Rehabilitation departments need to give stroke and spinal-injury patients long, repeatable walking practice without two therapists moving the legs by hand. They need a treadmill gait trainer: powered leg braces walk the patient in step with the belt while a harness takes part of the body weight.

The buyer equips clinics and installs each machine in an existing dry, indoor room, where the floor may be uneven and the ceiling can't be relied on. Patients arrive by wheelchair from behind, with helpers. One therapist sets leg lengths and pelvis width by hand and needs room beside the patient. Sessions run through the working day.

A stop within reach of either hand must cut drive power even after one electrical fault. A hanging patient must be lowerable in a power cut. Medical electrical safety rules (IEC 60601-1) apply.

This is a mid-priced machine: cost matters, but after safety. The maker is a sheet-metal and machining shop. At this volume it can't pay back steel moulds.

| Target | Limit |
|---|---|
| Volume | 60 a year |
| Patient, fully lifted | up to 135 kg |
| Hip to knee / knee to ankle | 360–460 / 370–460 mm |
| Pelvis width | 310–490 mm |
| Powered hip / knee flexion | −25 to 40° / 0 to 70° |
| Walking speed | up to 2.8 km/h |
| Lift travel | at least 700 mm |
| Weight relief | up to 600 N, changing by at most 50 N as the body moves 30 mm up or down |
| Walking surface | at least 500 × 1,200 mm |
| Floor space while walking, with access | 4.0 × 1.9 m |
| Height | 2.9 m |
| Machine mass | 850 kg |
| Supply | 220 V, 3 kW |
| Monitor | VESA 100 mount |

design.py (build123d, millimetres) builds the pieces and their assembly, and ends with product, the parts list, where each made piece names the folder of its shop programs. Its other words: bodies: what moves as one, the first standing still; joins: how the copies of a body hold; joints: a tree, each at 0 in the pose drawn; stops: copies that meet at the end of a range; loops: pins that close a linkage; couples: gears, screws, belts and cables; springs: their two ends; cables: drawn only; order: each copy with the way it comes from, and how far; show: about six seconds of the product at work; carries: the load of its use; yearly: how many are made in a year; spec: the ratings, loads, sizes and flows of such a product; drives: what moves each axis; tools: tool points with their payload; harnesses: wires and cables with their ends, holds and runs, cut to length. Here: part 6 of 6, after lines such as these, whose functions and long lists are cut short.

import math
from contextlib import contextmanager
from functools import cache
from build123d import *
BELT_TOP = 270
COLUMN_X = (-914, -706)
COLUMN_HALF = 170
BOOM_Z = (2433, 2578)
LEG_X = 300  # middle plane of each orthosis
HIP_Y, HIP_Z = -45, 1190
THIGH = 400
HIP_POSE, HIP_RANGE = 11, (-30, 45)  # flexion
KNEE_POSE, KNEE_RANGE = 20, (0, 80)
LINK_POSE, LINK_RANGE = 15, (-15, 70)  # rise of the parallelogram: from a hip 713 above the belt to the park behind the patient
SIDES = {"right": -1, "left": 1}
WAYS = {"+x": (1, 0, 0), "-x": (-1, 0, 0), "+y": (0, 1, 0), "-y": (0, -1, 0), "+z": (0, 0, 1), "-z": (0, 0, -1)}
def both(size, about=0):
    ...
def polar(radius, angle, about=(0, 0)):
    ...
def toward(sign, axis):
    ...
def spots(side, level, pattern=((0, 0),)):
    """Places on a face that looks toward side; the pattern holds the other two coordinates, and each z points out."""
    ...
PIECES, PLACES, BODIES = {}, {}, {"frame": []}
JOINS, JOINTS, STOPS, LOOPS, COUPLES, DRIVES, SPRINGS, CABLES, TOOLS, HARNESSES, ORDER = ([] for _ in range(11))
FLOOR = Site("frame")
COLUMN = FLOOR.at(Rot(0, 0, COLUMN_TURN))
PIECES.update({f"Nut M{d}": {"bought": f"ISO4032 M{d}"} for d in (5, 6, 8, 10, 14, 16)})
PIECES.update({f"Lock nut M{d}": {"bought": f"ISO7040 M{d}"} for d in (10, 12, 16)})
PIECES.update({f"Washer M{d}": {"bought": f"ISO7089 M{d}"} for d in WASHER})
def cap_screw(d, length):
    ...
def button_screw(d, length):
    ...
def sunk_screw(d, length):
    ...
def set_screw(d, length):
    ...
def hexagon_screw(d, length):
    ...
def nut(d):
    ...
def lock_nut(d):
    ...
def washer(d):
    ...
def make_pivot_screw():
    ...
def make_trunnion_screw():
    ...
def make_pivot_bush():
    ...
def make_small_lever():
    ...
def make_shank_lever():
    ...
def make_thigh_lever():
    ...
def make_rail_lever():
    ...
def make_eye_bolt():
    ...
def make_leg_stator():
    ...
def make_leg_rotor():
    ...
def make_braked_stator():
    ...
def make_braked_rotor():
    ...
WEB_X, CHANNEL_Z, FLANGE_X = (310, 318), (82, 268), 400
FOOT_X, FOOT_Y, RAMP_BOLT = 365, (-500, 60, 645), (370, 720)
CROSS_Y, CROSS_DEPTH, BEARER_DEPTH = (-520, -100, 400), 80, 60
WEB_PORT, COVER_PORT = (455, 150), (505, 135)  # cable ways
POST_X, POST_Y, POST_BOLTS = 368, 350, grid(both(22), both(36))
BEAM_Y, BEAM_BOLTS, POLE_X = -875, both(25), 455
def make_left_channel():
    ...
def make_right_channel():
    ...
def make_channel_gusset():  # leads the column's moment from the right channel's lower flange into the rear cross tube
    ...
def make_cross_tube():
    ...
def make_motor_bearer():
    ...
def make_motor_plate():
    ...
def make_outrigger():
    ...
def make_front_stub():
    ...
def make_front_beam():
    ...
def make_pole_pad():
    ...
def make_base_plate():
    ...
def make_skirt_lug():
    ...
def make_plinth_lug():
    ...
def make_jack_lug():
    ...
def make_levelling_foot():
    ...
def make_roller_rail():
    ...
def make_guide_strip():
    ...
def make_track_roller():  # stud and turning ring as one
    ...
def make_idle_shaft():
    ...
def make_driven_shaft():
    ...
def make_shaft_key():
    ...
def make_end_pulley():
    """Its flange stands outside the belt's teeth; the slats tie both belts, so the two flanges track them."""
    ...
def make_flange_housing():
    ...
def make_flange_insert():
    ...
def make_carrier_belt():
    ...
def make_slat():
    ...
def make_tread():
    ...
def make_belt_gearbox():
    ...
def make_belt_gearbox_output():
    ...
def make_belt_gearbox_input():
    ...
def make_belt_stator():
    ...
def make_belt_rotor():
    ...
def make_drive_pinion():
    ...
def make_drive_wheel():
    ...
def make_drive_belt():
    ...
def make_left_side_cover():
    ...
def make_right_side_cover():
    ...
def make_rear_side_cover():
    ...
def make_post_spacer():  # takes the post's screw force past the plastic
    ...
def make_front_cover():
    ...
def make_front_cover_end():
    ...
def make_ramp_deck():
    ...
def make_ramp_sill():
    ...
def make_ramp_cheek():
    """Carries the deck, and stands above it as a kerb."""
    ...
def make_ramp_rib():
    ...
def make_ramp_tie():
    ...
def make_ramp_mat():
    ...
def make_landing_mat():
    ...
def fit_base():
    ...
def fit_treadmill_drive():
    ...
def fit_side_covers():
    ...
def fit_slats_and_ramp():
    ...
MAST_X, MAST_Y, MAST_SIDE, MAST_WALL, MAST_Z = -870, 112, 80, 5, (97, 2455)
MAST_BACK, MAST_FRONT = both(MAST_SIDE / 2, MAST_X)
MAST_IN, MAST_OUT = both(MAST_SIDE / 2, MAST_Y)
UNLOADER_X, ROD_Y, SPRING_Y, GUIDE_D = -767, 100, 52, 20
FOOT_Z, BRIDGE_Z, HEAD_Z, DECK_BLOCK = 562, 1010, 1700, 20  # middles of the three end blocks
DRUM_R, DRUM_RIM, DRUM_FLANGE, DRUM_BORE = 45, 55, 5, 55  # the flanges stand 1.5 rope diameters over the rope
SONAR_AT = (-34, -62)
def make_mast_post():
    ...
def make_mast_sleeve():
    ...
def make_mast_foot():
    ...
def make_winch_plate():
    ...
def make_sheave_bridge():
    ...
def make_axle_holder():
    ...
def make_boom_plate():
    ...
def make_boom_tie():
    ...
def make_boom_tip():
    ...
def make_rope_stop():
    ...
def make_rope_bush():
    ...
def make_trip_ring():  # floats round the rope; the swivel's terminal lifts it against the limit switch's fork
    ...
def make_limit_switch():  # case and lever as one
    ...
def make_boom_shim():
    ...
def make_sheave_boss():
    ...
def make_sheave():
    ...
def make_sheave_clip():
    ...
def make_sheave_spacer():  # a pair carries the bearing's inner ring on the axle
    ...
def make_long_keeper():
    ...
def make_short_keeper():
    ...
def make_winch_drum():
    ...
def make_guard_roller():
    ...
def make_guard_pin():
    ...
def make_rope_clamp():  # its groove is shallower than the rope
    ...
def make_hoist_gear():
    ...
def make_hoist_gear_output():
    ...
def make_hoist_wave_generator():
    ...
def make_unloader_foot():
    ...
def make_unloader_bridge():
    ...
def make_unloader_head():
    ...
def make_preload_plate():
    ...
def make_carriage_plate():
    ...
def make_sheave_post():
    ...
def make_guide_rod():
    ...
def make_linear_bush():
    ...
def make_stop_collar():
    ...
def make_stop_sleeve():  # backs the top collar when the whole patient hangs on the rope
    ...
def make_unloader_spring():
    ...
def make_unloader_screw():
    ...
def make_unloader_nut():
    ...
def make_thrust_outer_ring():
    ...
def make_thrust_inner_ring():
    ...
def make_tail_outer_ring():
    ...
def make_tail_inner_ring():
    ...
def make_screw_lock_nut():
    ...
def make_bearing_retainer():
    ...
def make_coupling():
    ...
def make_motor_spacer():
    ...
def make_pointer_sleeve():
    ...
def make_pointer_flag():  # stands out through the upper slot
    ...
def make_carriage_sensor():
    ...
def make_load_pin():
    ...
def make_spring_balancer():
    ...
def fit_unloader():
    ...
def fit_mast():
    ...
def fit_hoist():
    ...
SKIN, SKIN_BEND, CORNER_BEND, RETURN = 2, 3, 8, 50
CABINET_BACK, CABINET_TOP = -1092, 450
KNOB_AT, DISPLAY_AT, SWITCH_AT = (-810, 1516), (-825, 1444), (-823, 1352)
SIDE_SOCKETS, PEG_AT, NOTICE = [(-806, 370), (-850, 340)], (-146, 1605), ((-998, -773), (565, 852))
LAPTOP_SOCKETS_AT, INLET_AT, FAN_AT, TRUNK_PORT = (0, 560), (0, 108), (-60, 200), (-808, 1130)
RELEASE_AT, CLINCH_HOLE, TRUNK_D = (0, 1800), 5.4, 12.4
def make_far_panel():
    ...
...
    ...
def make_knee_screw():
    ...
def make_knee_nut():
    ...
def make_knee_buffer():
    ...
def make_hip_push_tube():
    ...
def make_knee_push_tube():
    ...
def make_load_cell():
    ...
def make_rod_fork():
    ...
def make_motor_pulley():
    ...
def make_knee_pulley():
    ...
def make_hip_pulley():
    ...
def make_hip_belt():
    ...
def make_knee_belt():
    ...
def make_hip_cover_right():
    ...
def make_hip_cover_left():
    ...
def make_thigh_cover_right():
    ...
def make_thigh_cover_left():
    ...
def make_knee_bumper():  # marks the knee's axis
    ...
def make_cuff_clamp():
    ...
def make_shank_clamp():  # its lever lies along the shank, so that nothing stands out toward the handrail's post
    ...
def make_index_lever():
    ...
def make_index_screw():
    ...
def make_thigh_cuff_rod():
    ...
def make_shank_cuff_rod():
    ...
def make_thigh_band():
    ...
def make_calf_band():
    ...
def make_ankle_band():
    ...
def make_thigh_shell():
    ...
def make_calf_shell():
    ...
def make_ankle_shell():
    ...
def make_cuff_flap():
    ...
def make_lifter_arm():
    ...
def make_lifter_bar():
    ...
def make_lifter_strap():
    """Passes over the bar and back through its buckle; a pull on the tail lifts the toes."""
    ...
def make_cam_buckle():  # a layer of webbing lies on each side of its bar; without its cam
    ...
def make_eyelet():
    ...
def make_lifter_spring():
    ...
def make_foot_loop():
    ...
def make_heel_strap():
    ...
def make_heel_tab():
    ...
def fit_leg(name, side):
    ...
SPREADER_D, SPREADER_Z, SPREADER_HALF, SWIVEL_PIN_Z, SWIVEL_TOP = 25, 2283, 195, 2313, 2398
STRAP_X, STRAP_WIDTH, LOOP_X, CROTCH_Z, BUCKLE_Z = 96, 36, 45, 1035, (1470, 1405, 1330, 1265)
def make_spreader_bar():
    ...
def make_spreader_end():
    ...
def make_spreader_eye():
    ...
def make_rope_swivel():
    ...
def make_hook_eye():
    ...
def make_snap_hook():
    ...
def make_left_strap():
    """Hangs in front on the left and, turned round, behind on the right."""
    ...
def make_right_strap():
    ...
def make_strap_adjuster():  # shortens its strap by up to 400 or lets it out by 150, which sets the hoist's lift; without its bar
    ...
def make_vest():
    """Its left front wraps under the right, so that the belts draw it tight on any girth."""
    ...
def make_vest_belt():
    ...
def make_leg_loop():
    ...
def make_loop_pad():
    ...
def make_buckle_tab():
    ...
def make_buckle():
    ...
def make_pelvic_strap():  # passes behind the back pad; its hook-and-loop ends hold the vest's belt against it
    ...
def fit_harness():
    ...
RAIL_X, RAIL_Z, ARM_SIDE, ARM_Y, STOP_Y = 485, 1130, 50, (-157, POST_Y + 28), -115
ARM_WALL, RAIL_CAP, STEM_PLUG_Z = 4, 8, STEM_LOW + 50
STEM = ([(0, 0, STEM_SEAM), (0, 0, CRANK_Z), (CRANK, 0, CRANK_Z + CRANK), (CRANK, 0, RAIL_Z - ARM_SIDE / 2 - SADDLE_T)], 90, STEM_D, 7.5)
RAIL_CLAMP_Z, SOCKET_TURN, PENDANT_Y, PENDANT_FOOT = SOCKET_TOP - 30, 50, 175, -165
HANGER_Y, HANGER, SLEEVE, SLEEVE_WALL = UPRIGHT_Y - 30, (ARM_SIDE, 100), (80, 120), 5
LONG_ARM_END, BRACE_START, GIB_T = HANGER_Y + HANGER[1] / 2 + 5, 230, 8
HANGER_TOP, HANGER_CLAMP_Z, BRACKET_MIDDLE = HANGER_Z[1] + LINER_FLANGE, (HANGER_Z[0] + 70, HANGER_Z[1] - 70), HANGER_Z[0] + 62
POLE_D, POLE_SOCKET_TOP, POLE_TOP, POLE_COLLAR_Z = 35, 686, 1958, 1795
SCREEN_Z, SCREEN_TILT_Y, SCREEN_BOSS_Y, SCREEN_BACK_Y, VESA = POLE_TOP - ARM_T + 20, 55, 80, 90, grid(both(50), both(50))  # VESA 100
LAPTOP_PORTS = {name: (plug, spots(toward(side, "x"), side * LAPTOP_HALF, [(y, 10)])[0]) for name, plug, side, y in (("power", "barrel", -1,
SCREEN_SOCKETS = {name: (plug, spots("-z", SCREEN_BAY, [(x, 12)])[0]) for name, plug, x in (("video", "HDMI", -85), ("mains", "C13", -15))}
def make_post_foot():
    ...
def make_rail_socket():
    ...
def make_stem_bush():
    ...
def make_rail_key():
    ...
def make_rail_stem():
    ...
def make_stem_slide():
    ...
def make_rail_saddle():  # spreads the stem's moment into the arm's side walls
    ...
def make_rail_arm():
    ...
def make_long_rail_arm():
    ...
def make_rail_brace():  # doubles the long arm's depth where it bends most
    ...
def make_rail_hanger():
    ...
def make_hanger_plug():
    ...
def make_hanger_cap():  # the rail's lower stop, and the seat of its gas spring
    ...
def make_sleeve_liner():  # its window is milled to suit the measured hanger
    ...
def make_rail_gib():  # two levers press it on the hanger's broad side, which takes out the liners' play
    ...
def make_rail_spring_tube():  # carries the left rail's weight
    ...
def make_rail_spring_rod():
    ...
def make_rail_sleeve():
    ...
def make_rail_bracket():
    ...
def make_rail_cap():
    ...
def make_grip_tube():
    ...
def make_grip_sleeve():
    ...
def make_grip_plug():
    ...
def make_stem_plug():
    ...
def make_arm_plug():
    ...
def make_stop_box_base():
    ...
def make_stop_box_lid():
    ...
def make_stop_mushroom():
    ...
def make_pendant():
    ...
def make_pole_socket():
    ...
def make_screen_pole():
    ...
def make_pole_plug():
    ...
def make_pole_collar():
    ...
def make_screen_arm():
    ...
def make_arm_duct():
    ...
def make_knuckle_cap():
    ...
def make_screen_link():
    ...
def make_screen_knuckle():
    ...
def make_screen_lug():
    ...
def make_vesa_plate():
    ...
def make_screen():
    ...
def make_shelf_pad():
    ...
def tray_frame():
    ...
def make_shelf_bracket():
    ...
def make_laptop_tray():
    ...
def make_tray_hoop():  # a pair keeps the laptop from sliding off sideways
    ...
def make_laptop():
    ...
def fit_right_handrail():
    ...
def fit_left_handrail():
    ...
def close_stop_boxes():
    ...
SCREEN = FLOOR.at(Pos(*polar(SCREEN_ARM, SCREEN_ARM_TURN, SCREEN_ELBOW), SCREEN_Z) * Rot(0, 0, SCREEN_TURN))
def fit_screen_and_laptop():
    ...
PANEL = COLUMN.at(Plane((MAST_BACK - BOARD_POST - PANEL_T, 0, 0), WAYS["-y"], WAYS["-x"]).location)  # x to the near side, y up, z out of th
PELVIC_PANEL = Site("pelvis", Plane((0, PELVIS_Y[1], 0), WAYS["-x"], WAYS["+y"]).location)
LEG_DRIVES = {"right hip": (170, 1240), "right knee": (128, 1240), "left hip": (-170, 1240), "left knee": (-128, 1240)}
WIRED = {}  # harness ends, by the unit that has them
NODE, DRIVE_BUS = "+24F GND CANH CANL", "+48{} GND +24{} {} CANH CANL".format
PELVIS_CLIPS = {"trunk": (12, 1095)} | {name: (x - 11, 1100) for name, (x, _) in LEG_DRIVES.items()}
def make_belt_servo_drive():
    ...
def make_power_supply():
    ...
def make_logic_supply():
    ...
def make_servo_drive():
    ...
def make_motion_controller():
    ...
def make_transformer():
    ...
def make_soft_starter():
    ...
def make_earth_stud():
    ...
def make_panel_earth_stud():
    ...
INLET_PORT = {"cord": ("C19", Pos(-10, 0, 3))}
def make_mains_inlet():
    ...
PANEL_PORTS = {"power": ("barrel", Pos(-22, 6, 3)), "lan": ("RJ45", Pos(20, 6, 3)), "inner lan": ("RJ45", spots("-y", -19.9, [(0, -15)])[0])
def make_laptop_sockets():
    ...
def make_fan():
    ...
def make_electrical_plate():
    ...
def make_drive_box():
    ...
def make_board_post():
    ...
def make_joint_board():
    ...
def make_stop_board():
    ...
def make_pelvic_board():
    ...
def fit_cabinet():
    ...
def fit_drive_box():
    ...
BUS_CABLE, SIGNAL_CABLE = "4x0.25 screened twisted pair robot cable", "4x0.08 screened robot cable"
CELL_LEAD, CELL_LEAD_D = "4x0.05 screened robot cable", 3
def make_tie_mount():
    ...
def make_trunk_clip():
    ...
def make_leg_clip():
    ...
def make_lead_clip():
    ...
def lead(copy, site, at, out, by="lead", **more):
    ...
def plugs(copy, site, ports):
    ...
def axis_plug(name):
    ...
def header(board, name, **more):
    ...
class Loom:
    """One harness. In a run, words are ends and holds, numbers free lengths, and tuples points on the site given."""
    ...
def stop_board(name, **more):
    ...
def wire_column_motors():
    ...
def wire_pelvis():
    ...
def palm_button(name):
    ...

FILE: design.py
def wire_trunk():
    """From the cabinet across the gate's hinge to the pelvic board, with branches to the gate switch and the left palm button."""
    gate, stile, back = FLOOR.at(body="gate"), GATE_X - STILE / 2, UPRIGHT_Y + UPRIGHT_DEPTH / 2
    trunk = Loom("Trunk", a=stop_board("trunk", fitted_in_place=True), b=header("Pelvic board-1", "trunk"), button=palm_button("left"),
                 switch=lead("Gate switch-1", COLUMN.at(Pos(*GATE_HINGE, DISC_Z[1] - DISC_T)), (-37.5, -LATCH_R, -5), "-x"))
    for name, z in (("low", 560), ("high", 920)):
        trunk.mount(name, COLUMN, "Mast post-1", (-852, MAST_IN, z), "-y", "+z", TRUNK_D)
    trunk.hold("port", COLUMN, (TRUNK_PORT[0], COLUMN_HALF - 1, TRUNK_PORT[1]), "+y", by="Cable grommet-1")
    trunk.hold("rail", FLOOR, (RAIL_X, LONG_ARM_END + RAIL_CAP / 2, RAIL_Z), "-y", by="Arm plug-1")
    trunk.clip("stile", gate, "Trunk clip", (stile, GATE_Y + STILE_CLIP[0], STILE_CLIP[1]), "-x", "+z")
    trunk.mount("latch", gate, "Gate stile-1", (stile, GATE_Y, 1210), "-x", "+z", 4.4)
    trunk.clip("arm", gate, "Trunk clip", (stile + STILE + ARM_CLIP[0], GATE_Y + ARM_CLIP[1], GATE_ARM_Z[1] - 40), "-z", "+x")
    trunk.clip("upright", gate, "Leg clip", (-UPRIGHT_X[1], UPRIGHT_Y + UPRIGHT_CLIP[0], UPRIGHT_CLIP[1]), "-x", "-y")
    for k, upright, x in zip((1, 2), ("Gate upright-1", "Lock upright-1"), both(sum(UPRIGHT_X) / 2)):
        trunk.mount(f"back {k}", gate, upright, (x, back, 1225), "+y", "+x", 4.4)
    trunk.clip("bracket", gate, "Lead clip", (BRACKET_CLIP[0], HANGER_Y + 30, BRACKET_MIDDLE + BRACKET_CLIP[1]), "+y", "+x")
    trunk.clip("pelvis", PELVIC_PANEL, "Leg clip", (*PELVIS_CLIPS["trunk"], 0), "+z", "+y")
    trunk.run(PANEL, "a", 610, (-4, 390, 105), (-8, 325, 105), (20, 296, 30), (10, 320, -60), (-35, 450, -72), "low", 362, "high", cover="braid")
    trunk.run(COLUMN, "high", 325, (-846, 48, 1030), (-818, 62, 1112), (-812, 120, 1130), "port",
              760, (-800, 228, 1095), (-785, 235, 880), (-835, 228, 790), (-895, 245, 880), "stile", cover="braid")
    trunk.run(FLOOR, "stile", 300, (-452, 845, 1120), (-410, 872, 1165), (-345, 835, 1192), "arm", 305, (-205, 840, 1170), (-185, 860, 1075), "upright",
              535, (-140, 620, 960), (-40, 470, 960), "pelvis", 175, (0, 455, 1165), (0, 476, 1205), "b", cover="braid")
    trunk.run(FLOOR, "stile", 162, "latch", 190, (-480, 845, 1280), (-525, 830, 1303), "switch")
    trunk.run(FLOOR, "arm", 210, (-200, 890, 1205), "back 1", 242, "back 2", 275, (215, 885, 1305), "bracket", 575, (410, 925, 1375), (490, 1017, 1260), (RAIL_X, 947, RAIL_Z), "rail",
              1027, (RAIL_X, STOP_Y + 35, RAIL_Z), (RAIL_X - 2, STOP_Y, RAIL_Z + 26), "button")
    trunk.wires("a.1", "b.1", 4, "AWG16 silicone", 7.5).cable("a.5", "b.5", 4, BUS_CABLE, 0.6)
    trunk.cable("a.9", "button.1", 4, "4x0.14 robot cable", 0.1).cable("a.13", "switch.1", 4, "4x0.14 robot cable", 0.12)


def wire_leg(name, hip, thigh, outer):
    def outside(*via):
        return [(step[0], step[1], outer * step[2]) if isinstance(step, tuple) else step for step in via]

    looms = {}
    for kind, loop in (("hip", 325), ("knee", 385)):
        joint = f"{name} {kind}"
        parts, x, across = WIRED[joint], LEG_DRIVES[joint][0], CARRIAGE_CLIPS[kind]
        looms[kind] = loom = Loom(joint.capitalize(), drive=axis_plug(joint), motor=parts["motor"], b=header(parts["board"], "sensors"))
        loom.clip("pelvis", PELVIC_PANEL, "Leg clip", (*PELVIS_CLIPS[joint], 0), "+z", "-y", 200)
        loom.clip("carriage", hip, "Leg clip", (HIP_Y - sum(HIP_PLATE_Y) / 2, CARRIAGE_FOOT - HIP_Z, outer * (across - LEG_X)), "-y", toward(outer, "x"))
        loom.run(PELVIC_PANEL, "drive", 105, "pelvis", loop, (x + outer * 50, 1020, 45), (outer * (across - 4), 1075, 45), "carriage", cover="braid")
        loom.servo().cable("drive.10", "b.1", 4, SIGNAL_CABLE, 0.03)
    looms["hip"].run(hip, *outside("carriage", 205, (-355, -74, 16), (-310, -72, 36), (-265, -58, 36), "motor"), cover="braid")
    looms["hip"].hold("plate", hip, (-175, 2, outer * (PLATE_Z[1] + 2)), "+x", by="tape", on=WIRED[f"{name} hip"]["plate"])
    looms["hip"].run(hip, *outside("carriage", 272, (-368, -58, 12), (-348, -48, 38), (-325, -8, 39), (-250, 0, 39), "plate", 155, "b"))
    knee = looms["knee"]
    knee.hold("hip", hip, (-135, -41.7, outer * 31), "+x", tie=WIRED[f"{name} hip"]["plate"])
    knee.hold("thigh", thigh, (70.7, THIGH_TIE[1], outer * 35), "-y", tie=WIRED[f"{name} knee"]["plate"])
    knee.run(hip, *outside("carriage", 285, (-350, -60, 33), (-290, -36, 37), (-200, -42, 36.5), "hip", 425, (-75, -55, 52), (-25, -75, 112), (55, -55, 112), (88, -70, 50), "thigh"), cover="braid")
    knee.run(thigh, *outside("thigh", 110, (92, 182, 36), "motor"), cover="braid")
    knee.run(thigh, *outside("thigh", 235, (55, 170, 39), (5, 120, 39), (0, 70, 39), "b"))
    # A load cell's lead rolls in a U beside the push tube, is tied before the inner plate goes on, and lies still from there through the window
    for kind, site, loop, rest in (("hip", hip, (175, (-115, -36, 19), (-150, -6, 20), (-134, 23, 20)), (100, (-76, 0, 30), (-52, -6, 38))),
                                   ("knee", thigh, (145, (42, 82, 19), (4, 106, 20), (-35, 82, 20)), (150, (-22, 32, 21), (0, 52, 20), (-6, 80, 29), (-20, 62, 38)))):
        parts = WIRED[f"{name} {kind}"]
        gauge = Loom(f"{name.capitalize()} {kind} load cell", parts["spacer"], a=parts["cell"], b=header(parts["board"], "cell", after=knee.entry["after"]))
        gauge.tie("tie", *parts["mount"], CELL_LEAD_D)
        gauge.run(site, *outside("a", *loop, "tie", *rest, "b")).cable("a.1", "b.1", 4, CELL_LEAD, 0.02, d=CELL_LEAD_D)


def wire_treadmill():
    port = [(-505, 572, 132), (-441, *COVER_PORT), (-385, 462, 145)]
    motor = Loom("Belt motor", drive=WIRED["units"]["belt"]["motor"], feedback=WIRED["units"]["belt"]["feedback"], motor=WIRED["belt"])
    motor.mount("mast", COLUMN, "Mast post-1", (MAST_X, MAST_IN, 128), "-y", "+x", 13)
    motor.mount("tube", FLOOR, "Cross tube-3", (-235, CROSS_Y[2] + 20, 142), "+y", "+x", 13)
    motor.run(PANEL, "drive", 400, (5, 335, 88), (-48, 310, 55), (-58, 220, 50), (-60, 145, 15), "mast", cover="ties")
    motor.run(PANEL, "feedback", 360, (12, 322, 68), (-42, 300, 46), (-52, 220, 38), (-56, 150, 10), "mast", cover="ties")
    motor.run(FLOOR, "mast", 445, *port, (-314, 447, 145), "tube", 275, (-155, 450, 145), "motor", cover="ties")
    motor.cable("drive.1", "motor.1", "U V W PE", "4x1.5 screened cable", 7).cable("feedback.1", "motor.5", "+5V 0V DATA+ DATA-", "4x0.14 screened cable", 0.1)
    motor.wires("feedback.5", "motor.9", "BRAKE+ BRAKE-", "AWG24", 0.6)
    button, x = Loom("Right stop button", board=stop_board("stop"), button=palm_button("right")), -POST_X
    button.mount("mast", COLUMN, "Mast post-1", (MAST_X, MAST_IN, 152), "-y", "+x", 4.4)
    button.mount("channel", FLOOR, "Right channel-1", (x, 345, CHANNEL_Z[0] + 8), "+z", "-y", 4.4)
    button.hold("stem", FLOOR, (x, POST_Y, STEM_PLUG_Z + 7), "+z", by="Stem plug-1")
    button.run(PANEL, "board", 365, (15, 348, 70), (-44, 296, 62), (-46, 200, 30), (-48, 156, -5), "mast", cover="sleeve")
    button.run(FLOOR, "mast", 415, *port[:2], (-405, CROSS_Y[2], 112), "channel", 600, (x, 190, 110), (x, 185, 185), (x, 335, 220), (x, POST_Y, 285), "stem",
               1358, *[(x - u, POST_Y, z) for u, _, z in STEM[0][1:]], (-RAIL_X, POST_Y - 35, RAIL_Z), (-RAIL_X, STOP_Y + 35, RAIL_Z), (-RAIL_X - 2, STOP_Y, RAIL_Z + 26), "button", cover="sleeve")
    button.wires("board.1", "button.1", 4, "AWG24 flex", 0.1)


def down_the_pole(loom, d, turn, high, length):
    """Ties a lead to the pole; returns its way to the floor."""
    clip, foot = (polar(r, turn, (POLE_X, BEAM_Y)) for r in ((POLE_D + d) / 2, 115))
    low = 760 + turn
    for tie, z in (("high", high), ("low", low)):
        loom.hold(tie, FLOOR, (*clip, z), "-z", tie="Screen pole-1")
    return "high", high - low + 5, "low", length, (*foot, 300), (*foot, 100)


def wire_outside():
    laptop = plugs("Laptop-1", COLUMN.at(tray_frame()), LAPTOP_PORTS)
    panel = plugs("Laptop sockets-1", COLUMN.at(spots("-x", COLUMN_X[0], [LAPTOP_SOCKETS_AT])[0]), PANEL_PORTS)
    side = [lead(f"Side socket-{k}", COLUMN, (x, -COLUMN_HALF - 5, z), "-y", "M8 4") for k, (x, z) in enumerate(SIDE_SOCKETS, 1)]
    Loom("Laptop lead", a=laptop["power"], b=panel["power"]).run(COLUMN, "a", 825, (-1125, -262, 920), (-1120, -235, 690), (-1050, -150, 490), (-990, -10, 520), "b").ready("DC lead", 4.5, 3.4)
    Loom("Laptop Ethernet", a=laptop["lan"], b=panel["lan"]).run(COLUMN, "a", 850, (-1135, -295, 915), (-1105, -255, 680), (-1010, -190, 490), (-985, -60, 520), "b").ready("Cat6 patch cable", 5.5, 0.1)
    Loom("Laptop bus", a=laptop["bus"], b=side[1]).run(COLUMN, "a", 770, (-668, -320, 940), (-715, -250, 620), (-820, -245, 375), "b").ready("USB cable with CAN adapter", 5, 0.1)
    pendant = Loom("Pendant", a=lead("Pendant-1", FLOOR, (-RAIL_X - 10, PENDANT_Y, RAIL_Z + PENDANT_FOOT), "-z"), b=side[0])
    pendant.run(FLOOR, "a", 960, (-560, 215, 640), (-715, 315, 310), "b", cover="grey spiral").cable("a.1", "b.1", NODE, "4x0.25 cable", 0.05)
    cord = Loom("Mains cord", a=plugs("Mains inlet-1", COLUMN.at(spots("-x", CABINET_BACK, [INLET_AT])[0]), INLET_PORT)["cord"], b={"by": "open", "at": [-560, 2520, 6], "out": WAYS["-y"]})
    cord.run(FLOOR, "a", 1850, (-835, 880, 65), (-740, 1030, 8), (-620, 1400, 6), "b").cable("a.1", "b.1", "L N PE", "3x2.5 cable", 13)
    screen = plugs("Screen-1", SCREEN.at(Pos(0, SCREEN_BACK_Y, 0)), SCREEN_SOCKETS)
    supply = Loom("Screen mains", a=screen["mains"], b={"by": "open", "at": [POLE_X + 108, BEAM_Y + 240, 5], "out": WAYS["-y"]})  # to the wall trunking
    supply.run(FLOOR, "a", 600, (200, -822, 1650), (340, -828, 1545), (450, -838, 1480), *down_the_pole(supply, 6.5, 20, 1380, 980), "b").ready("mains lead", 6.5, 0.2)
    video = Loom("Screen video", a=screen["video"], b=laptop["video"])  # passes under the frame
    for k, x in enumerate(both(FOOT_X), 1):
        video.mount(f"stub {k}", FLOOR, f"Front stub-{k}", (x, BEAM_Y, CHANNEL_Z[0] - 20), "-z", "-x", 6)
    for k, y in enumerate((-420, 130), 1):
        video.mount(f"side {k}", FLOOR, "Right channel-1", (11 - FLANGE_X, y, CHANNEL_Z[0]), "-z", "+y", 6)
    video.mount("panel", COLUMN, "Near panel-1", (-868, -COLUMN_HALF, 150), "-y", "+z", 6)
    video.run(FLOOR, "a", 1060, (90, -900, 1520), (160, -920, 1380), (270, -930, 1310), (380, -935, 1355), (490, -915, 1350), *down_the_pole(video, 6, -15, 1185, 930),
              "stub 2", 735, "stub 1", 515, (-435, -800, 50), (-420, -560, 60),
              "side 1", 553, "side 2", 660, (-450, 230, 10), (-680, 420, 10), "panel", 1010, (-840, 560, 420), (-1010, 560, 660), (-1075, 560, 900), "b").ready("HDMI cable", 6, 0.1)


def wire_column():
    wall, head = SKIN - COLUMN_HALF, HEAD_Z + DECK_BLOCK / 2
    loom = Loom("Column", board=stop_board("column"),
                pendant=lead("Side socket-1", COLUMN, (SIDE_SOCKETS[0][0], wall + 4, SIDE_SOCKETS[0][1] + 8), "+z"),
                laptop=lead("Side socket-2", COLUMN, (SIDE_SOCKETS[1][0] + 8, wall + 4, SIDE_SOCKETS[1][1]), "+x"),
                key=lead("Key switch-1", COLUMN, (SWITCH_AT[0], wall + 20, SWITCH_AT[1]), "+y"),
                display=lead("Load display-1", COLUMN, (DISPLAY_AT[0] + 7, wall + 8, DISPLAY_AT[1] - 10), "+y"),
                knob=lead("Round control-1", COLUMN, (KNOB_AT[0] - 7, wall + 12, KNOB_AT[1]), "+y"),
                sonar=lead("Carriage sensor-1", COLUMN, (UNLOADER_X + SONAR_AT[0], SONAR_AT[1], head + 22), "+z"))
    for k, (z, d) in enumerate(((430, 12.5), (850, 10.5), (1270, 10.5), (1390, 10), (1680, 4.5))):
        loom.mount(f"t{k}", COLUMN, "Mast post-2", (-860, -MAST_IN, z), "+y", "+z", d)
    loom.mount("front", COLUMN, "Mast post-2", (MAST_FRONT, -100, KNOB_AT[1] - 10), "+x", "-y", 3)
    loom.run(PANEL, "board", 350, (82, 348, 75), (60, 305, 62), (45, 302, -10), (55, 350, -58), "t0", 422, "t1", 422, "t2", 121, "t3", 292, "t4", cover="ties")
    for via in (("t0", 235, (-838, -62, 480), (-815, -100, 465), (-808, -150, 420), "pendant"), ("t0", 250, (-838, -64, 470), (-822, -105, 430), (-818, -150, 350), "laptop"),
                ("t2", 172, (-835, -64, 1325), (-820, -100, 1350), "key"), ("t3", 165, (-838, -64, 1428), (-820, -95, 1434), "display"), ("t3", 150, (-835, -62, 1480), "front", 65, "knob")):
        loom.run(COLUMN, *via, cover="twisted")
    loom.run(COLUMN, "t4", 180, (-858, -60, 1745), (-830, -60, 1778), "sonar")
    for end, pin in (("pendant", 1), ("laptop", 5), ("display", 9)):
        loom.cable(f"board.{pin}", f"{end}.1", 4, "4x0.14 twisted pair cable", 0.1)
    loom.wires("board.13", "key.1", 4, "AWG24", 0.12).wires("board.17", "knob.1", 4, "AWG24", 0.1)
    loom.cable("board.21", "sonar.1", 4, "4x0.14 screened cable", 0.04)


# ---------------------------------------------------------------- The whole machine
def fit_all():
    fit_base()
    fit_treadmill_drive()
    fit_side_covers()
    fit_mast()
    fit_cabinet()
    fit_unloader()
    fit_hoist()
    wire_column_motors()
    fit_far_panel()
    fit_parallelogram(fit_gate())
    fit_pelvis()
    wire_pelvis()
    for name, side in SIDES.items():
        fit_leg(name, side)
    fit_right_handrail()
    fit_left_handrail()
    wire_trunk()
    fit_drive_box()
    wire_treadmill()
    close_stop_boxes()
    fit_slats_and_ramp()
    fit_column_panels()
    fit_screen_and_laptop()
    wire_outside()
    fit_harness()


def leg_reach(hip, knee, ankle):
    """How far the heel or the toe, whichever is lower, lies under the hip."""
    joint = THIGH * math.cos(math.radians(hip)) - turn_about(ANKLE, hip - knee)[1]
    rounding = HEEL_BEND + WEBBING / 2
    sole = (((HEEL_X + rounding, SOLE_Y + WEBBING + rounding), rounding), ((LIFTER_X + 17, SOLE_Y), 0))
    return joint + WEBBING / 2 + max(r - turn_about(Vector(point) - Vector(ANKLE), hip - knee + ankle)[1] for point, r in sole)


def gait():
    """The hoist lowers the patient onto the belt, the unloader sets the relief, and the legs walk two strides; the orthoses float on the standing foot."""
    stride = [(22, 5, 0), (15, 15, 0), (-2, 6, 8), (-15, 8, 15), (0, 56, 12), (27, 52, 8)]  # hip, knee and ankle flexion, from heel strike on
    mean, show = 835, []
    for k in range(2 * len(stride) + 1):
        legs = [stride[(k + lead) % len(stride)] for lead in (2, 5)]
        height = max(leg_reach(*leg) for leg in legs) + 7
        rise = math.degrees(math.asin(math.sin(math.radians(LINK_POSE)) + (BELT_TOP + height - HIP_Z) / LINK))
        move = {"belt": 104 * k, "float": round(rise - LINK_POSE, 2), "carriage": round((mean - height) / 2, 1)}  # 2.1 km/h, as the standing foot
        move["sway"] = round(math.degrees((polar(LINK, rise)[0] - polar(LINK, LINK_POSE)[0]) / (SWIVEL_PIN_Z - BUCKLE_Z[0])), 1)  # the pad takes the vest along
        for name, (hip, knee, ankle) in zip(SIDES, legs):
            move |= {f"{name} hip": hip - HIP_POSE, f"{name} knee": knee - KNEE_POSE, f"{name} ankle": ankle}
        lowering = {"winch": round(math.degrees((HIP_Z - BELT_TOP - mean) / DRUM_R)), "unloader": -90}
        show.append({"move": move, "seconds": 0.3, "steady": True} if k else {"move": move | lowering, "seconds": 2.3})
    return show


def copies(piece, shape):
    return [place * shape for place in PLACES[piece]]


fit_all()

if __name__ == "__main__":
    assembly = Compound(children=[
        *copies("Right channel", make_right_channel()),  # Right channel
        *copies("Cross tube", make_cross_tube()),  # Cross tube
        *copies("Motor plate", make_motor_plate()),  # Motor plate
        *copies("Motor bearer", make_motor_bearer()),  # Motor bearer
        *copies("Left channel", make_left_channel()),  # Left channel
        *copies("Front stub", make_front_stub()),  # Front stub
        *copies("Jack lug", make_jack_lug()),  # Jack lug
        *copies("Channel gusset", make_channel_gusset()),  # Channel gusset
        *copies("Base plate", make_base_plate()),  # Base plate
        *copies("Outrigger", make_outrigger()),  # Outrigger
        *copies("Skirt lug", make_skirt_lug()),  # Skirt lug
        *copies("Plinth lug", make_plinth_lug()),  # Plinth lug
        *copies("Levelling foot", make_levelling_foot()),  # Levelling foot
        *copies("Belt gearbox", make_belt_gearbox()),  # Belt gearbox
        *copies("Belt gearbox output", make_belt_gearbox_output()),  # Belt gearbox output
        *copies("Belt gearbox input", make_belt_gearbox_input()),  # Belt gearbox input
        *copies("Belt stator", make_belt_stator()),  # Belt stator
        *copies("Belt rotor", make_belt_rotor()),  # Belt rotor
        *copies("Drive pinion", make_drive_pinion()),  # Drive pinion
        *copies("Roller rail", make_roller_rail()),  # Roller rail
        *copies("Track roller", make_track_roller()),  # Track roller
        *copies("Guide strip", make_guide_strip()),  # Guide strip
        *copies("Idle shaft", make_idle_shaft()),  # Idle shaft
        *copies("Shaft key", make_shaft_key()),  # Shaft key
        *copies("End pulley", make_end_pulley()),  # End pulley
        *copies("Flange housing", make_flange_housing()),  # Flange housing
        *copies("Flange insert", make_flange_insert()),  # Flange insert
        *copies("Driven shaft", make_driven_shaft()),  # Driven shaft
        *copies("Drive wheel", make_drive_wheel()),  # Drive wheel
        *copies("Drive belt", make_drive_belt()),  # Drive belt
        *copies("Carrier belt", make_carrier_belt()),  # Carrier belt
        *copies("Rear side cover", make_rear_side_cover()),  # Rear side cover
        *copies("Right side cover", make_right_side_cover()),  # Right side cover
        *copies("Left side cover", make_left_side_cover()),  # Left side cover
        *copies("Mast foot", make_mast_foot()),  # Mast foot
        *copies("Mast post", make_mast_post()),  # Mast post
        *copies("Sheave bridge", make_sheave_bridge()),  # Sheave bridge
        *copies("Winch plate", make_winch_plate()),  # Winch plate
        *copies("Stop bracket", make_stop_bracket()),  # Stop bracket
        *copies("Latch bracket", make_latch_bracket()),  # Latch bracket
        *copies("Shelf pad", make_shelf_pad()),  # Shelf pad
        *copies("Mast sleeve", make_mast_sleeve()),  # Mast sleeve
        *copies("Transformer", make_transformer()),  # Transformer
        *copies("Earth stud", make_earth_stud()),  # Earth stud
        *copies("Soft starter", make_soft_starter()),  # Soft starter
        *copies("Cover post", make_cover_post()),  # Cover post
        *copies("Electrical plate", make_electrical_plate()),  # Electrical plate
        *copies("Belt servo drive", make_belt_servo_drive()),  # Belt servo drive
        *copies("Power supply", make_power_supply()),  # Power supply
        *copies("Logic supply", make_logic_supply()),  # Logic supply
        *copies("Motion controller", make_motion_controller()),  # Motion controller
        *copies("Servo drive", make_servo_drive()),  # Servo drive
        *copies("Board post", make_board_post()),  # Board post
        *copies("Stop board", make_stop_board()),  # Stop board
        *copies("Tie mount", make_tie_mount()),  # Tie mount
        *copies("Unloader foot", make_unloader_foot()),  # Unloader foot
        *copies("Thrust outer ring", make_thrust_outer_ring()),  # Thrust outer ring
        *copies("Thrust inner ring", make_thrust_inner_ring()),  # Thrust inner ring
        *copies("Bearing retainer", make_bearing_retainer()),  # Bearing retainer
        *copies("Unloader screw", make_unloader_screw()),  # Unloader screw
        *copies("Screw lock nut", make_screw_lock_nut()),  # Screw lock nut
        *copies("Coupling", make_coupling()),  # Coupling
        *copies("Motor spacer", make_motor_spacer()),  # Motor spacer
        *copies("Braked stator", make_braked_stator()),  # Braked stator
        *copies("Braked rotor", make_braked_rotor()),  # Braked rotor
        *copies("Guide rod", make_guide_rod()),  # Guide rod
        *copies("Unloader nut", make_unloader_nut()),  # Unloader nut
        *copies("Stop collar", make_stop_collar()),  # Stop collar
        *copies("Preload plate", make_preload_plate()),  # Preload plate
        *copies("Linear bush", make_linear_bush()),  # Linear bush
        *copies("Pointer sleeve", make_pointer_sleeve()),  # Pointer sleeve
        *copies("Eye bolt", make_eye_bolt()),  # Eye bolt
        *copies("Unloader bridge", make_unloader_bridge()),  # Unloader bridge
        *copies("Tail outer ring", make_tail_outer_ring()),  # Tail outer ring
        *copies("Tail inner ring", make_tail_inner_ring()),  # Tail inner ring
        *copies("Unloader spring", make_unloader_spring()),  # Unloader spring
        *copies("Carriage plate", make_carriage_plate()),  # Carriage plate
        *copies("Pointer flag", make_pointer_flag()),  # Pointer flag
        *copies("Sheave post", make_sheave_post()),  # Sheave post
        *copies("Sheave", make_sheave()),  # Sheave
        *copies("Joint outer ring", make_joint_outer_ring()),  # Joint outer ring
        *copies("Joint inner ring", make_joint_inner_ring()),  # Joint inner ring
        *copies("Sheave clip", make_sheave_clip()),  # Sheave clip
        *copies("Sheave spacer", make_sheave_spacer()),  # Sheave spacer
        *copies("Pivot screw", make_pivot_screw()),  # Pivot screw
        *copies("Stop sleeve", make_stop_sleeve()),  # Stop sleeve
        *copies("Unloader head", make_unloader_head()),  # Unloader head
        *copies("Carriage sensor", make_carriage_sensor()),  # Carriage sensor
        *copies("Hoist gear", make_hoist_gear()),  # Hoist gear
        *copies("Hoist gear output", make_hoist_gear_output()),  # Hoist gear output
        *copies("Hoist wave generator", make_hoist_wave_generator()),  # Hoist wave generator
        *copies("Winch drum", make_winch_drum()),  # Winch drum

        *copies("Rope clamp", make_rope_clamp()),  # Rope clamp
        *copies("Guard roller", make_guard_roller()),  # Guard roller
        *copies("Guard pin", make_guard_pin()),  # Guard pin
        *copies("Load pin", make_load_pin()),  # Load pin
        *copies("Axle holder", make_axle_holder()),  # Axle holder
        *copies("Short keeper", make_short_keeper()),  # Short keeper
        *copies("Boom plate", make_boom_plate()),  # Boom plate
        *copies("Sheave boss", make_sheave_boss()),  # Sheave boss
        *copies("Boom tie", make_boom_tie()),  # Boom tie
        *copies("Rope stop", make_rope_stop()),  # Rope stop
        *copies("Boom tip", make_boom_tip()),  # Boom tip
        *copies("Rope bush", make_rope_bush()),  # Rope bush
        *copies("Trip ring", make_trip_ring()),  # Trip ring
        *copies("Limit switch", make_limit_switch()),  # Limit switch
        *copies("Long keeper", make_long_keeper()),  # Long keeper
        *copies("Spring balancer", make_spring_balancer()),  # Spring balancer
        *copies("Boom shim", make_boom_shim()),  # Boom shim
        *copies("Far panel", make_far_panel()),  # Far panel
        *copies("Cable grommet", make_cable_grommet()),  # Cable grommet
        *copies("Clinch nut", make_clinch_nut()),  # Clinch nut
        *copies("Panel earth stud", make_panel_earth_stud()),  # Panel earth stud
        *copies("Cabinet side", make_cabinet_side()),  # Cabinet side
        *copies("Pivot bush", make_pivot_bush()),  # Pivot bush
        *copies("Top pivot bush", make_top_pivot_bush()),  # Top pivot bush
        *copies("Gate stile", make_gate_stile()),  # Gate stile
        *copies("Stop disc", make_stop_disc()),  # Stop disc
        *copies("Latch disc", make_latch_disc()),  # Latch disc
        *copies("Pivot boss", make_pivot_boss()),  # Pivot boss
        *copies("Gate arm", make_gate_arm()),  # Gate arm
        *copies("Gate upright", make_gate_upright()),  # Gate upright
        *copies("Gate tie", make_gate_tie()),  # Gate tie
        *copies("Lock upright", make_lock_upright()),  # Lock upright
        *copies("Upright cap", make_upright_cap()),  # Upright cap
        *copies("Stop stud", make_stop_stud()),  # Stop stud
        *copies("Upright sleeve", make_upright_sleeve()),  # Upright sleeve
        *copies("Lock sleeve", make_lock_sleeve()),  # Lock sleeve
        *copies("Rail bracket", make_rail_bracket()),  # Rail bracket
        *copies("Rail sleeve", make_rail_sleeve()),  # Rail sleeve
        *copies("Long pivot screw", make_long_pivot_screw()),  # Long pivot screw
        *copies("Stay washer", make_stay_washer()),  # Stay washer
        *copies("Thrust washer", make_thrust_washer()),  # Thrust washer
        *copies("Stay spring", make_stay_spring()),  # Stay spring
        *copies("Latch pin", make_latch_pin()),  # Latch pin
        *copies("Gate switch", make_gate_switch()),  # Gate switch
        *copies("Float link", make_float_link()),  # Float link
        *copies("Link tie", make_link_tie()),  # Link tie
        *copies("Link shaft", make_link_shaft()),  # Link shaft
        *copies("Shaft washer", make_shaft_washer()),  # Shaft washer
        *copies("Lift link", make_lift_link()),  # Lift link
        *copies("Lock link", make_lock_link()),  # Lock link
        *copies("Lock washer", make_lock_washer()),  # Lock washer
        *copies("Lock bolt", make_lock_bolt()),  # Lock bolt
        *copies("Lock lever", make_lock_lever()),  # Lock lever
        *copies("Gas spring tube", make_gas_spring_tube()),  # Gas spring tube
        *copies("Gas spring rod", make_gas_spring_rod()),  # Gas spring rod
        *copies("Short spacer", make_short_spacer()),  # Short spacer
        *copies("Strut pin", make_strut_pin()),  # Strut pin
        *copies("Pelvic plate", make_pelvic_plate()),  # Pelvic plate
        *copies("Pelvic lug", make_pelvic_lug()),  # Pelvic lug
        *copies("Width runner", make_width_runner()),  # Width runner
        *copies("Width rail", make_width_rail()),  # Width rail
        *copies("Width screw", make_width_screw()),  # Width screw
        *copies("Pad post", make_pad_post()),  # Pad post
        *copies("Width nut", make_width_nut()),  # Width nut
        *copies("Screw block", make_screw_block()),  # Screw block
        *copies("Screw bush", make_screw_bush()),  # Screw bush
        *copies("Handwheel", make_handwheel()),  # Handwheel
        *copies("Hip carriage", make_hip_carriage()),  # Hip carriage
        *copies("Screw guard", make_screw_guard()),  # Screw guard
        *copies("Pad rod", make_pad_rod()),  # Pad rod
        *copies("Pad board", make_pad_board()),  # Pad board
        *copies("Back cushion", make_back_cushion()),  # Back cushion
        *copies("Index lever", make_index_lever()),  # Index lever
        *copies("Pelvic board", make_pelvic_board()),  # Pelvic board
        *copies("Lug shaft", make_lug_shaft()),  # Lug shaft
        *copies("Hip plate right", make_hip_plate_right()),  # Hip plate right
        *copies("Trunnion bush", make_trunnion_bush()),  # Trunnion bush
        *copies("Joint shaft", make_joint_shaft()),  # Joint shaft
        *copies("Encoder magnet", make_encoder_magnet()),  # Encoder magnet
        *copies("Joint key", make_joint_key()),  # Joint key
        *copies("Drive block", make_drive_block()),  # Drive block
        *copies("Hip screw", make_hip_screw()),  # Hip screw
        *copies("Hip nut", make_hip_nut()),  # Hip nut
        *copies("Hip push tube", make_hip_push_tube()),  # Hip push tube
        *copies("Load cell", make_load_cell()),  # Load cell
        *copies("Rod fork", make_rod_fork()),  # Rod fork
        *copies("Leg stator", make_leg_stator()),  # Leg stator
        *copies("Leg rotor", make_leg_rotor()),  # Leg rotor
        *copies("Hip pulley", make_hip_pulley()),  # Hip pulley
        *copies("Hip belt", make_hip_belt()),  # Hip belt
        *copies("Motor pulley", make_motor_pulley()),  # Motor pulley
        *copies("Thigh link", make_thigh_link()),  # Thigh link
        *copies("Lever bush", make_lever_bush()),  # Lever bush
        *copies("Fork pin", make_fork_pin()),  # Fork pin
        *copies("Hip block", make_hip_block()),  # Hip block
        *copies("Stop pin", make_stop_pin()),  # Stop pin
        *copies("Hip plate left", make_hip_plate_left()),  # Hip plate left
        *copies("Hip dowel", make_hip_dowel()),  # Hip dowel
        *copies("Trunnion screw", make_trunnion_screw()),  # Trunnion screw
        *copies("Joint lock nut", make_joint_lock_nut()),  # Joint lock nut
        *copies("Joint board", make_joint_board()),  # Joint board
        *copies("Thigh plate right", make_thigh_plate_right()),  # Thigh plate right
        *copies("Knee screw", make_knee_screw()),  # Knee screw
        *copies("Knee buffer", make_knee_buffer()),  # Knee buffer
        *copies("Knee nut", make_knee_nut()),  # Knee nut
        *copies("Knee push tube", make_knee_push_tube()),  # Knee push tube
        *copies("Knee pulley", make_knee_pulley()),  # Knee pulley
        *copies("Knee belt", make_knee_belt()),  # Knee belt
        *copies("Shank link right", make_shank_link_right()),  # Shank link right
        *copies("Thigh guide", make_thigh_guide()),  # Thigh guide
        *copies("Thigh plate left", make_thigh_plate_left()),  # Thigh plate left
        *copies("Guide cap", make_guide_cap()),  # Guide cap
        *copies("Cuff clamp", make_cuff_clamp()),  # Cuff clamp
        *copies("Thigh cuff rod", make_thigh_cuff_rod()),  # Thigh cuff rod
        *copies("Index screw", make_index_screw()),  # Index screw
        *copies("Leg clip", make_leg_clip()),  # Leg clip
        *copies("Hip cover right", make_hip_cover_right()),  # Hip cover right
        *copies("Hip cover left", make_hip_cover_left()),  # Hip cover left
        *copies("Hip cushion", make_hip_cushion()),  # Hip cushion
        *copies("Thigh cover right", make_thigh_cover_right()),  # Thigh cover right
        *copies("Thigh cover left", make_thigh_cover_left()),  # Thigh cover left
        *copies("Knee bumper", make_knee_bumper()),  # Knee bumper
        *copies("Thigh shell", make_thigh_shell()),  # Thigh shell
        *copies("Thigh band", make_thigh_band()),  # Thigh band
        *copies("Small lever", make_small_lever()),  # Small lever
        *copies("Thigh lever", make_thigh_lever()),  # Thigh lever
        *copies("Shank clamp", make_shank_clamp()),  # Shank clamp
        *copies("Shank slide", make_shank_slide()),  # Shank slide
        *copies("Shank lever", make_shank_lever()),  # Shank lever
        *copies("Lifter arm", make_lifter_arm()),  # Lifter arm
        *copies("Shank cuff rod", make_shank_cuff_rod()),  # Shank cuff rod
        *copies("Calf shell", make_calf_shell()),  # Calf shell
        *copies("Calf band", make_calf_band()),  # Calf band
        *copies("Ankle shell", make_ankle_shell()),  # Ankle shell
        *copies("Ankle band", make_ankle_band()),  # Ankle band
        *copies("Cuff flap", make_cuff_flap()),  # Cuff flap
        *copies("Lifter bar", make_lifter_bar()),  # Lifter bar
        *copies("Cam buckle", make_cam_buckle()),  # Cam buckle
        *copies("Heel tab", make_heel_tab()),  # Heel tab
        *copies("Heel strap", make_heel_strap()),  # Heel strap
        *copies("Foot loop", make_foot_loop()),  # Foot loop
        *copies("Eyelet", make_eyelet()),  # Eyelet
        *copies("Lifter strap", make_lifter_strap()),  # Lifter strap
        *copies("Lifter spring", make_lifter_spring()),  # Lifter spring
        *copies("Shank link left", make_shank_link_left()),  # Shank link left
        *copies("Post spacer", make_post_spacer()),  # Post spacer
        *copies("Post foot", make_post_foot()),  # Post foot
        *copies("Rail socket", make_rail_socket()),  # Rail socket
        *copies("Stem bush", make_stem_bush()),  # Stem bush
        *copies("Stem slide", make_stem_slide()),  # Stem slide
        *copies("Rail stem", make_rail_stem()),  # Rail stem
        *copies("Rail saddle", make_rail_saddle()),  # Rail saddle
        *copies("Rail arm", make_rail_arm()),  # Rail arm
        *copies("Rail cap", make_rail_cap()),  # Rail cap
        *copies("Grip tube", make_grip_tube()),  # Grip tube
        *copies("Grip sleeve", make_grip_sleeve()),  # Grip sleeve
        *copies("Grip plug", make_grip_plug()),  # Grip plug
        *copies("Stop box base", make_stop_box_base()),  # Stop box base
        *copies("Stem plug", make_stem_plug()),  # Stem plug
        *copies("Rail lever", make_rail_lever()),  # Rail lever
        *copies("Rail key", make_rail_key()),  # Rail key
        *copies("Sleeve liner", make_sleeve_liner()),  # Sleeve liner
        *copies("Rail gib", make_rail_gib()),  # Rail gib
        *copies("Rail hanger", make_rail_hanger()),  # Rail hanger
        *copies("Hanger plug", make_hanger_plug()),  # Hanger plug
        *copies("Long rail arm", make_long_rail_arm()),  # Long rail arm
        *copies("Arm plug", make_arm_plug()),  # Arm plug
        *copies("Rail brace", make_rail_brace()),  # Rail brace
        *copies("Hanger cap", make_hanger_cap()),  # Hanger cap
        *copies("Rail spring tube", make_rail_spring_tube()),  # Rail spring tube
        *copies("Rail spring rod", make_rail_spring_rod()),  # Rail spring rod
        *copies("Trunk clip", make_trunk_clip()),  # Trunk clip
        *copies("Lead clip", make_lead_clip()),  # Lead clip
        *copies("Drive box", make_drive_box()),  # Drive box
        *copies("Stop box lid", make_stop_box_lid()),  # Stop box lid
        *copies("Stop mushroom", make_stop_mushroom()),  # Stop mushroom
        *copies("Slat", make_slat()),  # Slat
        *copies("Tread", make_tread()),  # Tread
        *copies("Front beam", make_front_beam()),  # Front beam
        *copies("Pole pad", make_pole_pad()),  # Pole pad
        *copies("Front cover", make_front_cover()),  # Front cover
        *copies("Front cover end", make_front_cover_end()),  # Front cover end
        *copies("Ramp deck", make_ramp_deck()),  # Ramp deck
        *copies("Ramp cheek", make_ramp_cheek()),  # Ramp cheek
        *copies("Ramp rib", make_ramp_rib()),  # Ramp rib
        *copies("Ramp sill", make_ramp_sill()),  # Ramp sill
        *copies("Ramp tie", make_ramp_tie()),  # Ramp tie
        *copies("Ramp mat", make_ramp_mat()),  # Ramp mat
        *copies("Landing mat", make_landing_mat()),  # Landing mat
        *copies("Near panel", make_near_panel()),  # Near panel
        *copies("Load display", make_load_display()),  # Load display
        *copies("Round control", make_round_control()),  # Round control
        *copies("Key switch", make_key_switch()),  # Key switch
        *copies("Side socket", make_side_socket()),  # Side socket
        *copies("Notice board", make_notice_board()),  # Notice board
        *copies("Type plate", make_type_plate()),  # Type plate
        *copies("Plinth", make_plinth()),  # Plinth
        *copies("Scale panel", make_scale_panel()),  # Scale panel
        *copies("Pendant peg", make_pendant_peg()),  # Pendant peg
        *copies("Winch panel", make_winch_panel()),  # Winch panel
        *copies("Back panel", make_back_panel()),  # Back panel
        *copies("Laptop sockets", make_laptop_sockets()),  # Laptop sockets
        *copies("Release knob", make_release_knob()),  # Release knob
        *copies("Cabinet cover", make_cabinet_cover()),  # Cabinet cover
        *copies("Cover lug", make_cover_lug()),  # Cover lug
        *copies("Mains inlet", make_mains_inlet()),  # Mains inlet
        *copies("Fan", make_fan()),  # Fan
        *copies("Hood wrap", make_hood_wrap()),  # Hood wrap
        *copies("Hood cheek", make_hood_cheek()),  # Hood cheek
        *copies("Soffit", make_soffit()),  # Soffit
        *copies("Rope grommet", make_rope_grommet()),  # Rope grommet
        *copies("Pole socket", make_pole_socket()),  # Pole socket
        *copies("Screen pole", make_screen_pole()),  # Screen pole
        *copies("Pole collar", make_pole_collar()),  # Pole collar
        *copies("Screen link", make_screen_link()),  # Screen link
        *copies("Pole plug", make_pole_plug()),  # Pole plug
        *copies("Screen arm", make_screen_arm()),  # Screen arm
        *copies("Arm duct", make_arm_duct()),  # Arm duct
        *copies("Screen knuckle", make_screen_knuckle()),  # Screen knuckle
        *copies("Knuckle cap", make_knuckle_cap()),  # Knuckle cap
        *copies("Screen lug", make_screen_lug()),  # Screen lug
        *copies("Vesa plate", make_vesa_plate()),  # Vesa plate
        *copies("Screen", make_screen()),  # Screen
        *copies("Laptop tray", make_laptop_tray()),  # Laptop tray
        *copies("Shelf bracket", make_shelf_bracket()),  # Shelf bracket
        *copies("Tray hoop", make_tray_hoop()),  # Tray hoop
        *copies("Laptop", make_laptop()),  # Laptop
        *copies("Pendant", make_pendant()),  # Pendant
        *copies("Rope swivel", make_rope_swivel()),  # Rope swivel
        *copies("Spreader bar", make_spreader_bar()),  # Spreader bar
        *copies("Spreader eye", make_spreader_eye()),  # Spreader eye
        *copies("Spreader end", make_spreader_end()),  # Spreader end
        *copies("Vest", make_vest()),  # Vest
        *copies("Hook eye", make_hook_eye()),  # Hook eye
        *copies("Snap hook", make_snap_hook()),  # Snap hook
        *copies("Strap adjuster", make_strap_adjuster()),  # Strap adjuster
        *copies("Right strap", make_right_strap()),  # Right strap
        *copies("Left strap", make_left_strap()),  # Left strap
        *copies("Buckle", make_buckle()),  # Buckle
        *copies("Buckle tab", make_buckle_tab()),  # Buckle tab
        *copies("Leg loop", make_leg_loop()),  # Leg loop
        *copies("Loop pad", make_loop_pad()),  # Loop pad
        *copies("Vest belt", make_vest_belt()),  # Vest belt
        *copies("Pelvic strap", make_pelvic_strap()),  # Pelvic strap
        *copies("Button screw M3x6", button_screw(3, 6)),  # Button screw M3x6
        *copies("Button screw M3x8", button_screw(3, 8)),  # Button screw M3x8
        *copies("Button screw M4x6", button_screw(4, 6)),  # Button screw M4x6
        *copies("Button screw M4x8", button_screw(4, 8)),  # Button screw M4x8
        *copies("Button screw M4x10", button_screw(4, 10)),  # Button screw M4x10

        *copies("Button screw M4x25", button_screw(4, 25)),  # Button screw M4x25
        *copies("Button screw M5x8", button_screw(5, 8)),  # Button screw M5x8
        *copies("Button screw M5x10", button_screw(5, 10)),  # Button screw M5x10
        *copies("Button screw M5x12", button_screw(5, 12)),  # Button screw M5x12
        *copies("Button screw M5x16", button_screw(5, 16)),  # Button screw M5x16
        *copies("Button screw M5x20", button_screw(5, 20)),  # Button screw M5x20
        *copies("Button screw M6x12", button_screw(6, 12)),  # Button screw M6x12
        *copies("Button screw M6x16", button_screw(6, 16)),  # Button screw M6x16
        *copies("Button screw M6x20", button_screw(6, 20)),  # Button screw M6x20
        *copies("Button screw M6x40", button_screw(6, 40)),  # Button screw M6x40
        *copies("Cap screw M3x16", cap_screw(3, 16)),  # Cap screw M3x16
        *copies("Cap screw M4x12", cap_screw(4, 12)),  # Cap screw M4x12
        *copies("Cap screw M4x30", cap_screw(4, 30)),  # Cap screw M4x30
        *copies("Cap screw M5x16", cap_screw(5, 16)),  # Cap screw M5x16
        *copies("Cap screw M5x20", cap_screw(5, 20)),  # Cap screw M5x20
        *copies("Cap screw M5x80", cap_screw(5, 80)),  # Cap screw M5x80
        *copies("Cap screw M6x16", cap_screw(6, 16)),  # Cap screw M6x16
        *copies("Cap screw M6x20", cap_screw(6, 20)),  # Cap screw M6x20
        *copies("Cap screw M6x25", cap_screw(6, 25)),  # Cap screw M6x25
        *copies("Cap screw M6x30", cap_screw(6, 30)),  # Cap screw M6x30
        *copies("Cap screw M8x16", cap_screw(8, 16)),  # Cap screw M8x16
        *copies("Cap screw M8x20", cap_screw(8, 20)),  # Cap screw M8x20
        *copies("Cap screw M8x25", cap_screw(8, 25)),  # Cap screw M8x25
        *copies("Cap screw M8x30", cap_screw(8, 30)),  # Cap screw M8x30
        *copies("Cap screw M8x35", cap_screw(8, 35)),  # Cap screw M8x35
        *copies("Cap screw M8x40", cap_screw(8, 40)),  # Cap screw M8x40
        *copies("Cap screw M8x50", cap_screw(8, 50)),  # Cap screw M8x50
        *copies("Cap screw M10x25", cap_screw(10, 25)),  # Cap screw M10x25
        *copies("Cap screw M10x35", cap_screw(10, 35)),  # Cap screw M10x35
        *copies("Cap screw M10x55", cap_screw(10, 55)),  # Cap screw M10x55
        *copies("Cap screw M12x120", cap_screw(12, 120)),  # Cap screw M12x120
        *copies("Cap screw M14x35", cap_screw(14, 35)),  # Cap screw M14x35
        *copies("Cap screw M16x35", cap_screw(16, 35)),  # Cap screw M16x35
        *copies("Hexagon screw M10x55", hexagon_screw(10, 55)),  # Hexagon screw M10x55
        *copies("Hexagon screw M16x70", hexagon_screw(16, 70)),  # Hexagon screw M16x70
        *copies("Set screw M4x6", set_screw(4, 6)),  # Set screw M4x6
        *copies("Set screw M5x5", set_screw(5, 5)),  # Set screw M5x5
        *copies("Set screw M5x8", set_screw(5, 8)),  # Set screw M5x8
        *copies("Set screw M6x6", set_screw(6, 6)),  # Set screw M6x6
        *copies("Set screw M6x12", set_screw(6, 12)),  # Set screw M6x12
        *copies("Set screw M8x10", set_screw(8, 10)),  # Set screw M8x10
        *copies("Set screw M8x12", set_screw(8, 12)),  # Set screw M8x12
        *copies("Sunk screw M5x16", sunk_screw(5, 16)),  # Sunk screw M5x16
        *copies("Sunk screw M5x30", sunk_screw(5, 30)),  # Sunk screw M5x30
        *copies("Sunk screw M6x20", sunk_screw(6, 20)),  # Sunk screw M6x20
        *copies("Sunk screw M8x20", sunk_screw(8, 20)),  # Sunk screw M8x20
        *copies("Sunk screw M8x30", sunk_screw(8, 30)),  # Sunk screw M8x30
        *copies("Sunk screw M8x35", sunk_screw(8, 35)),  # Sunk screw M8x35
        *copies("Lock nut M10", lock_nut(10)),  # Lock nut M10
        *copies("Lock nut M12", lock_nut(12)),  # Lock nut M12
        *copies("Lock nut M16", lock_nut(16)),  # Lock nut M16
        *copies("Nut M5", nut(5)),  # Nut M5
        *copies("Nut M6", nut(6)),  # Nut M6
        *copies("Nut M8", nut(8)),  # Nut M8
        *copies("Nut M10", nut(10)),  # Nut M10
        *copies("Nut M14", nut(14)),  # Nut M14
        *copies("Nut M16", nut(16)),  # Nut M16
        *copies("Washer M12", washer(12)),  # Washer M12
        *copies("Washer M16", washer(16)),  # Washer M16
    ])

product = {
    "name": "Treadmill gait rehabilitation robot",
    "yearly": 60,
    "pieces": PIECES,
    "bodies": BODIES,
    "joins": JOINS,
    "joints": JOINTS,
    "stops": STOPS,
    "loops": LOOPS,
    "couples": COUPLES,
    "drives": DRIVES,
    "springs": SPRINGS,
    "tools": TOOLS,
    "cables": CABLES,
    "harnesses": HARNESSES,
    "order": ORDER,
    "show": gait(),
    "carries": [{"on": ["Tread-12", "Tread-13"], "newtons": 1350}, {"on": ["Sheave-4"], "newtons": 1600}, {"on": ["Grip tube-1", "Grip tube-2"], "newtons": 1350}],
    "spec": {"size": [None, None, BOOM_Z[1]], "grams": 766000, "volts": 220, "watts": 3000, "mates": [["Vesa plate-1", "VESA 100"]]},
}
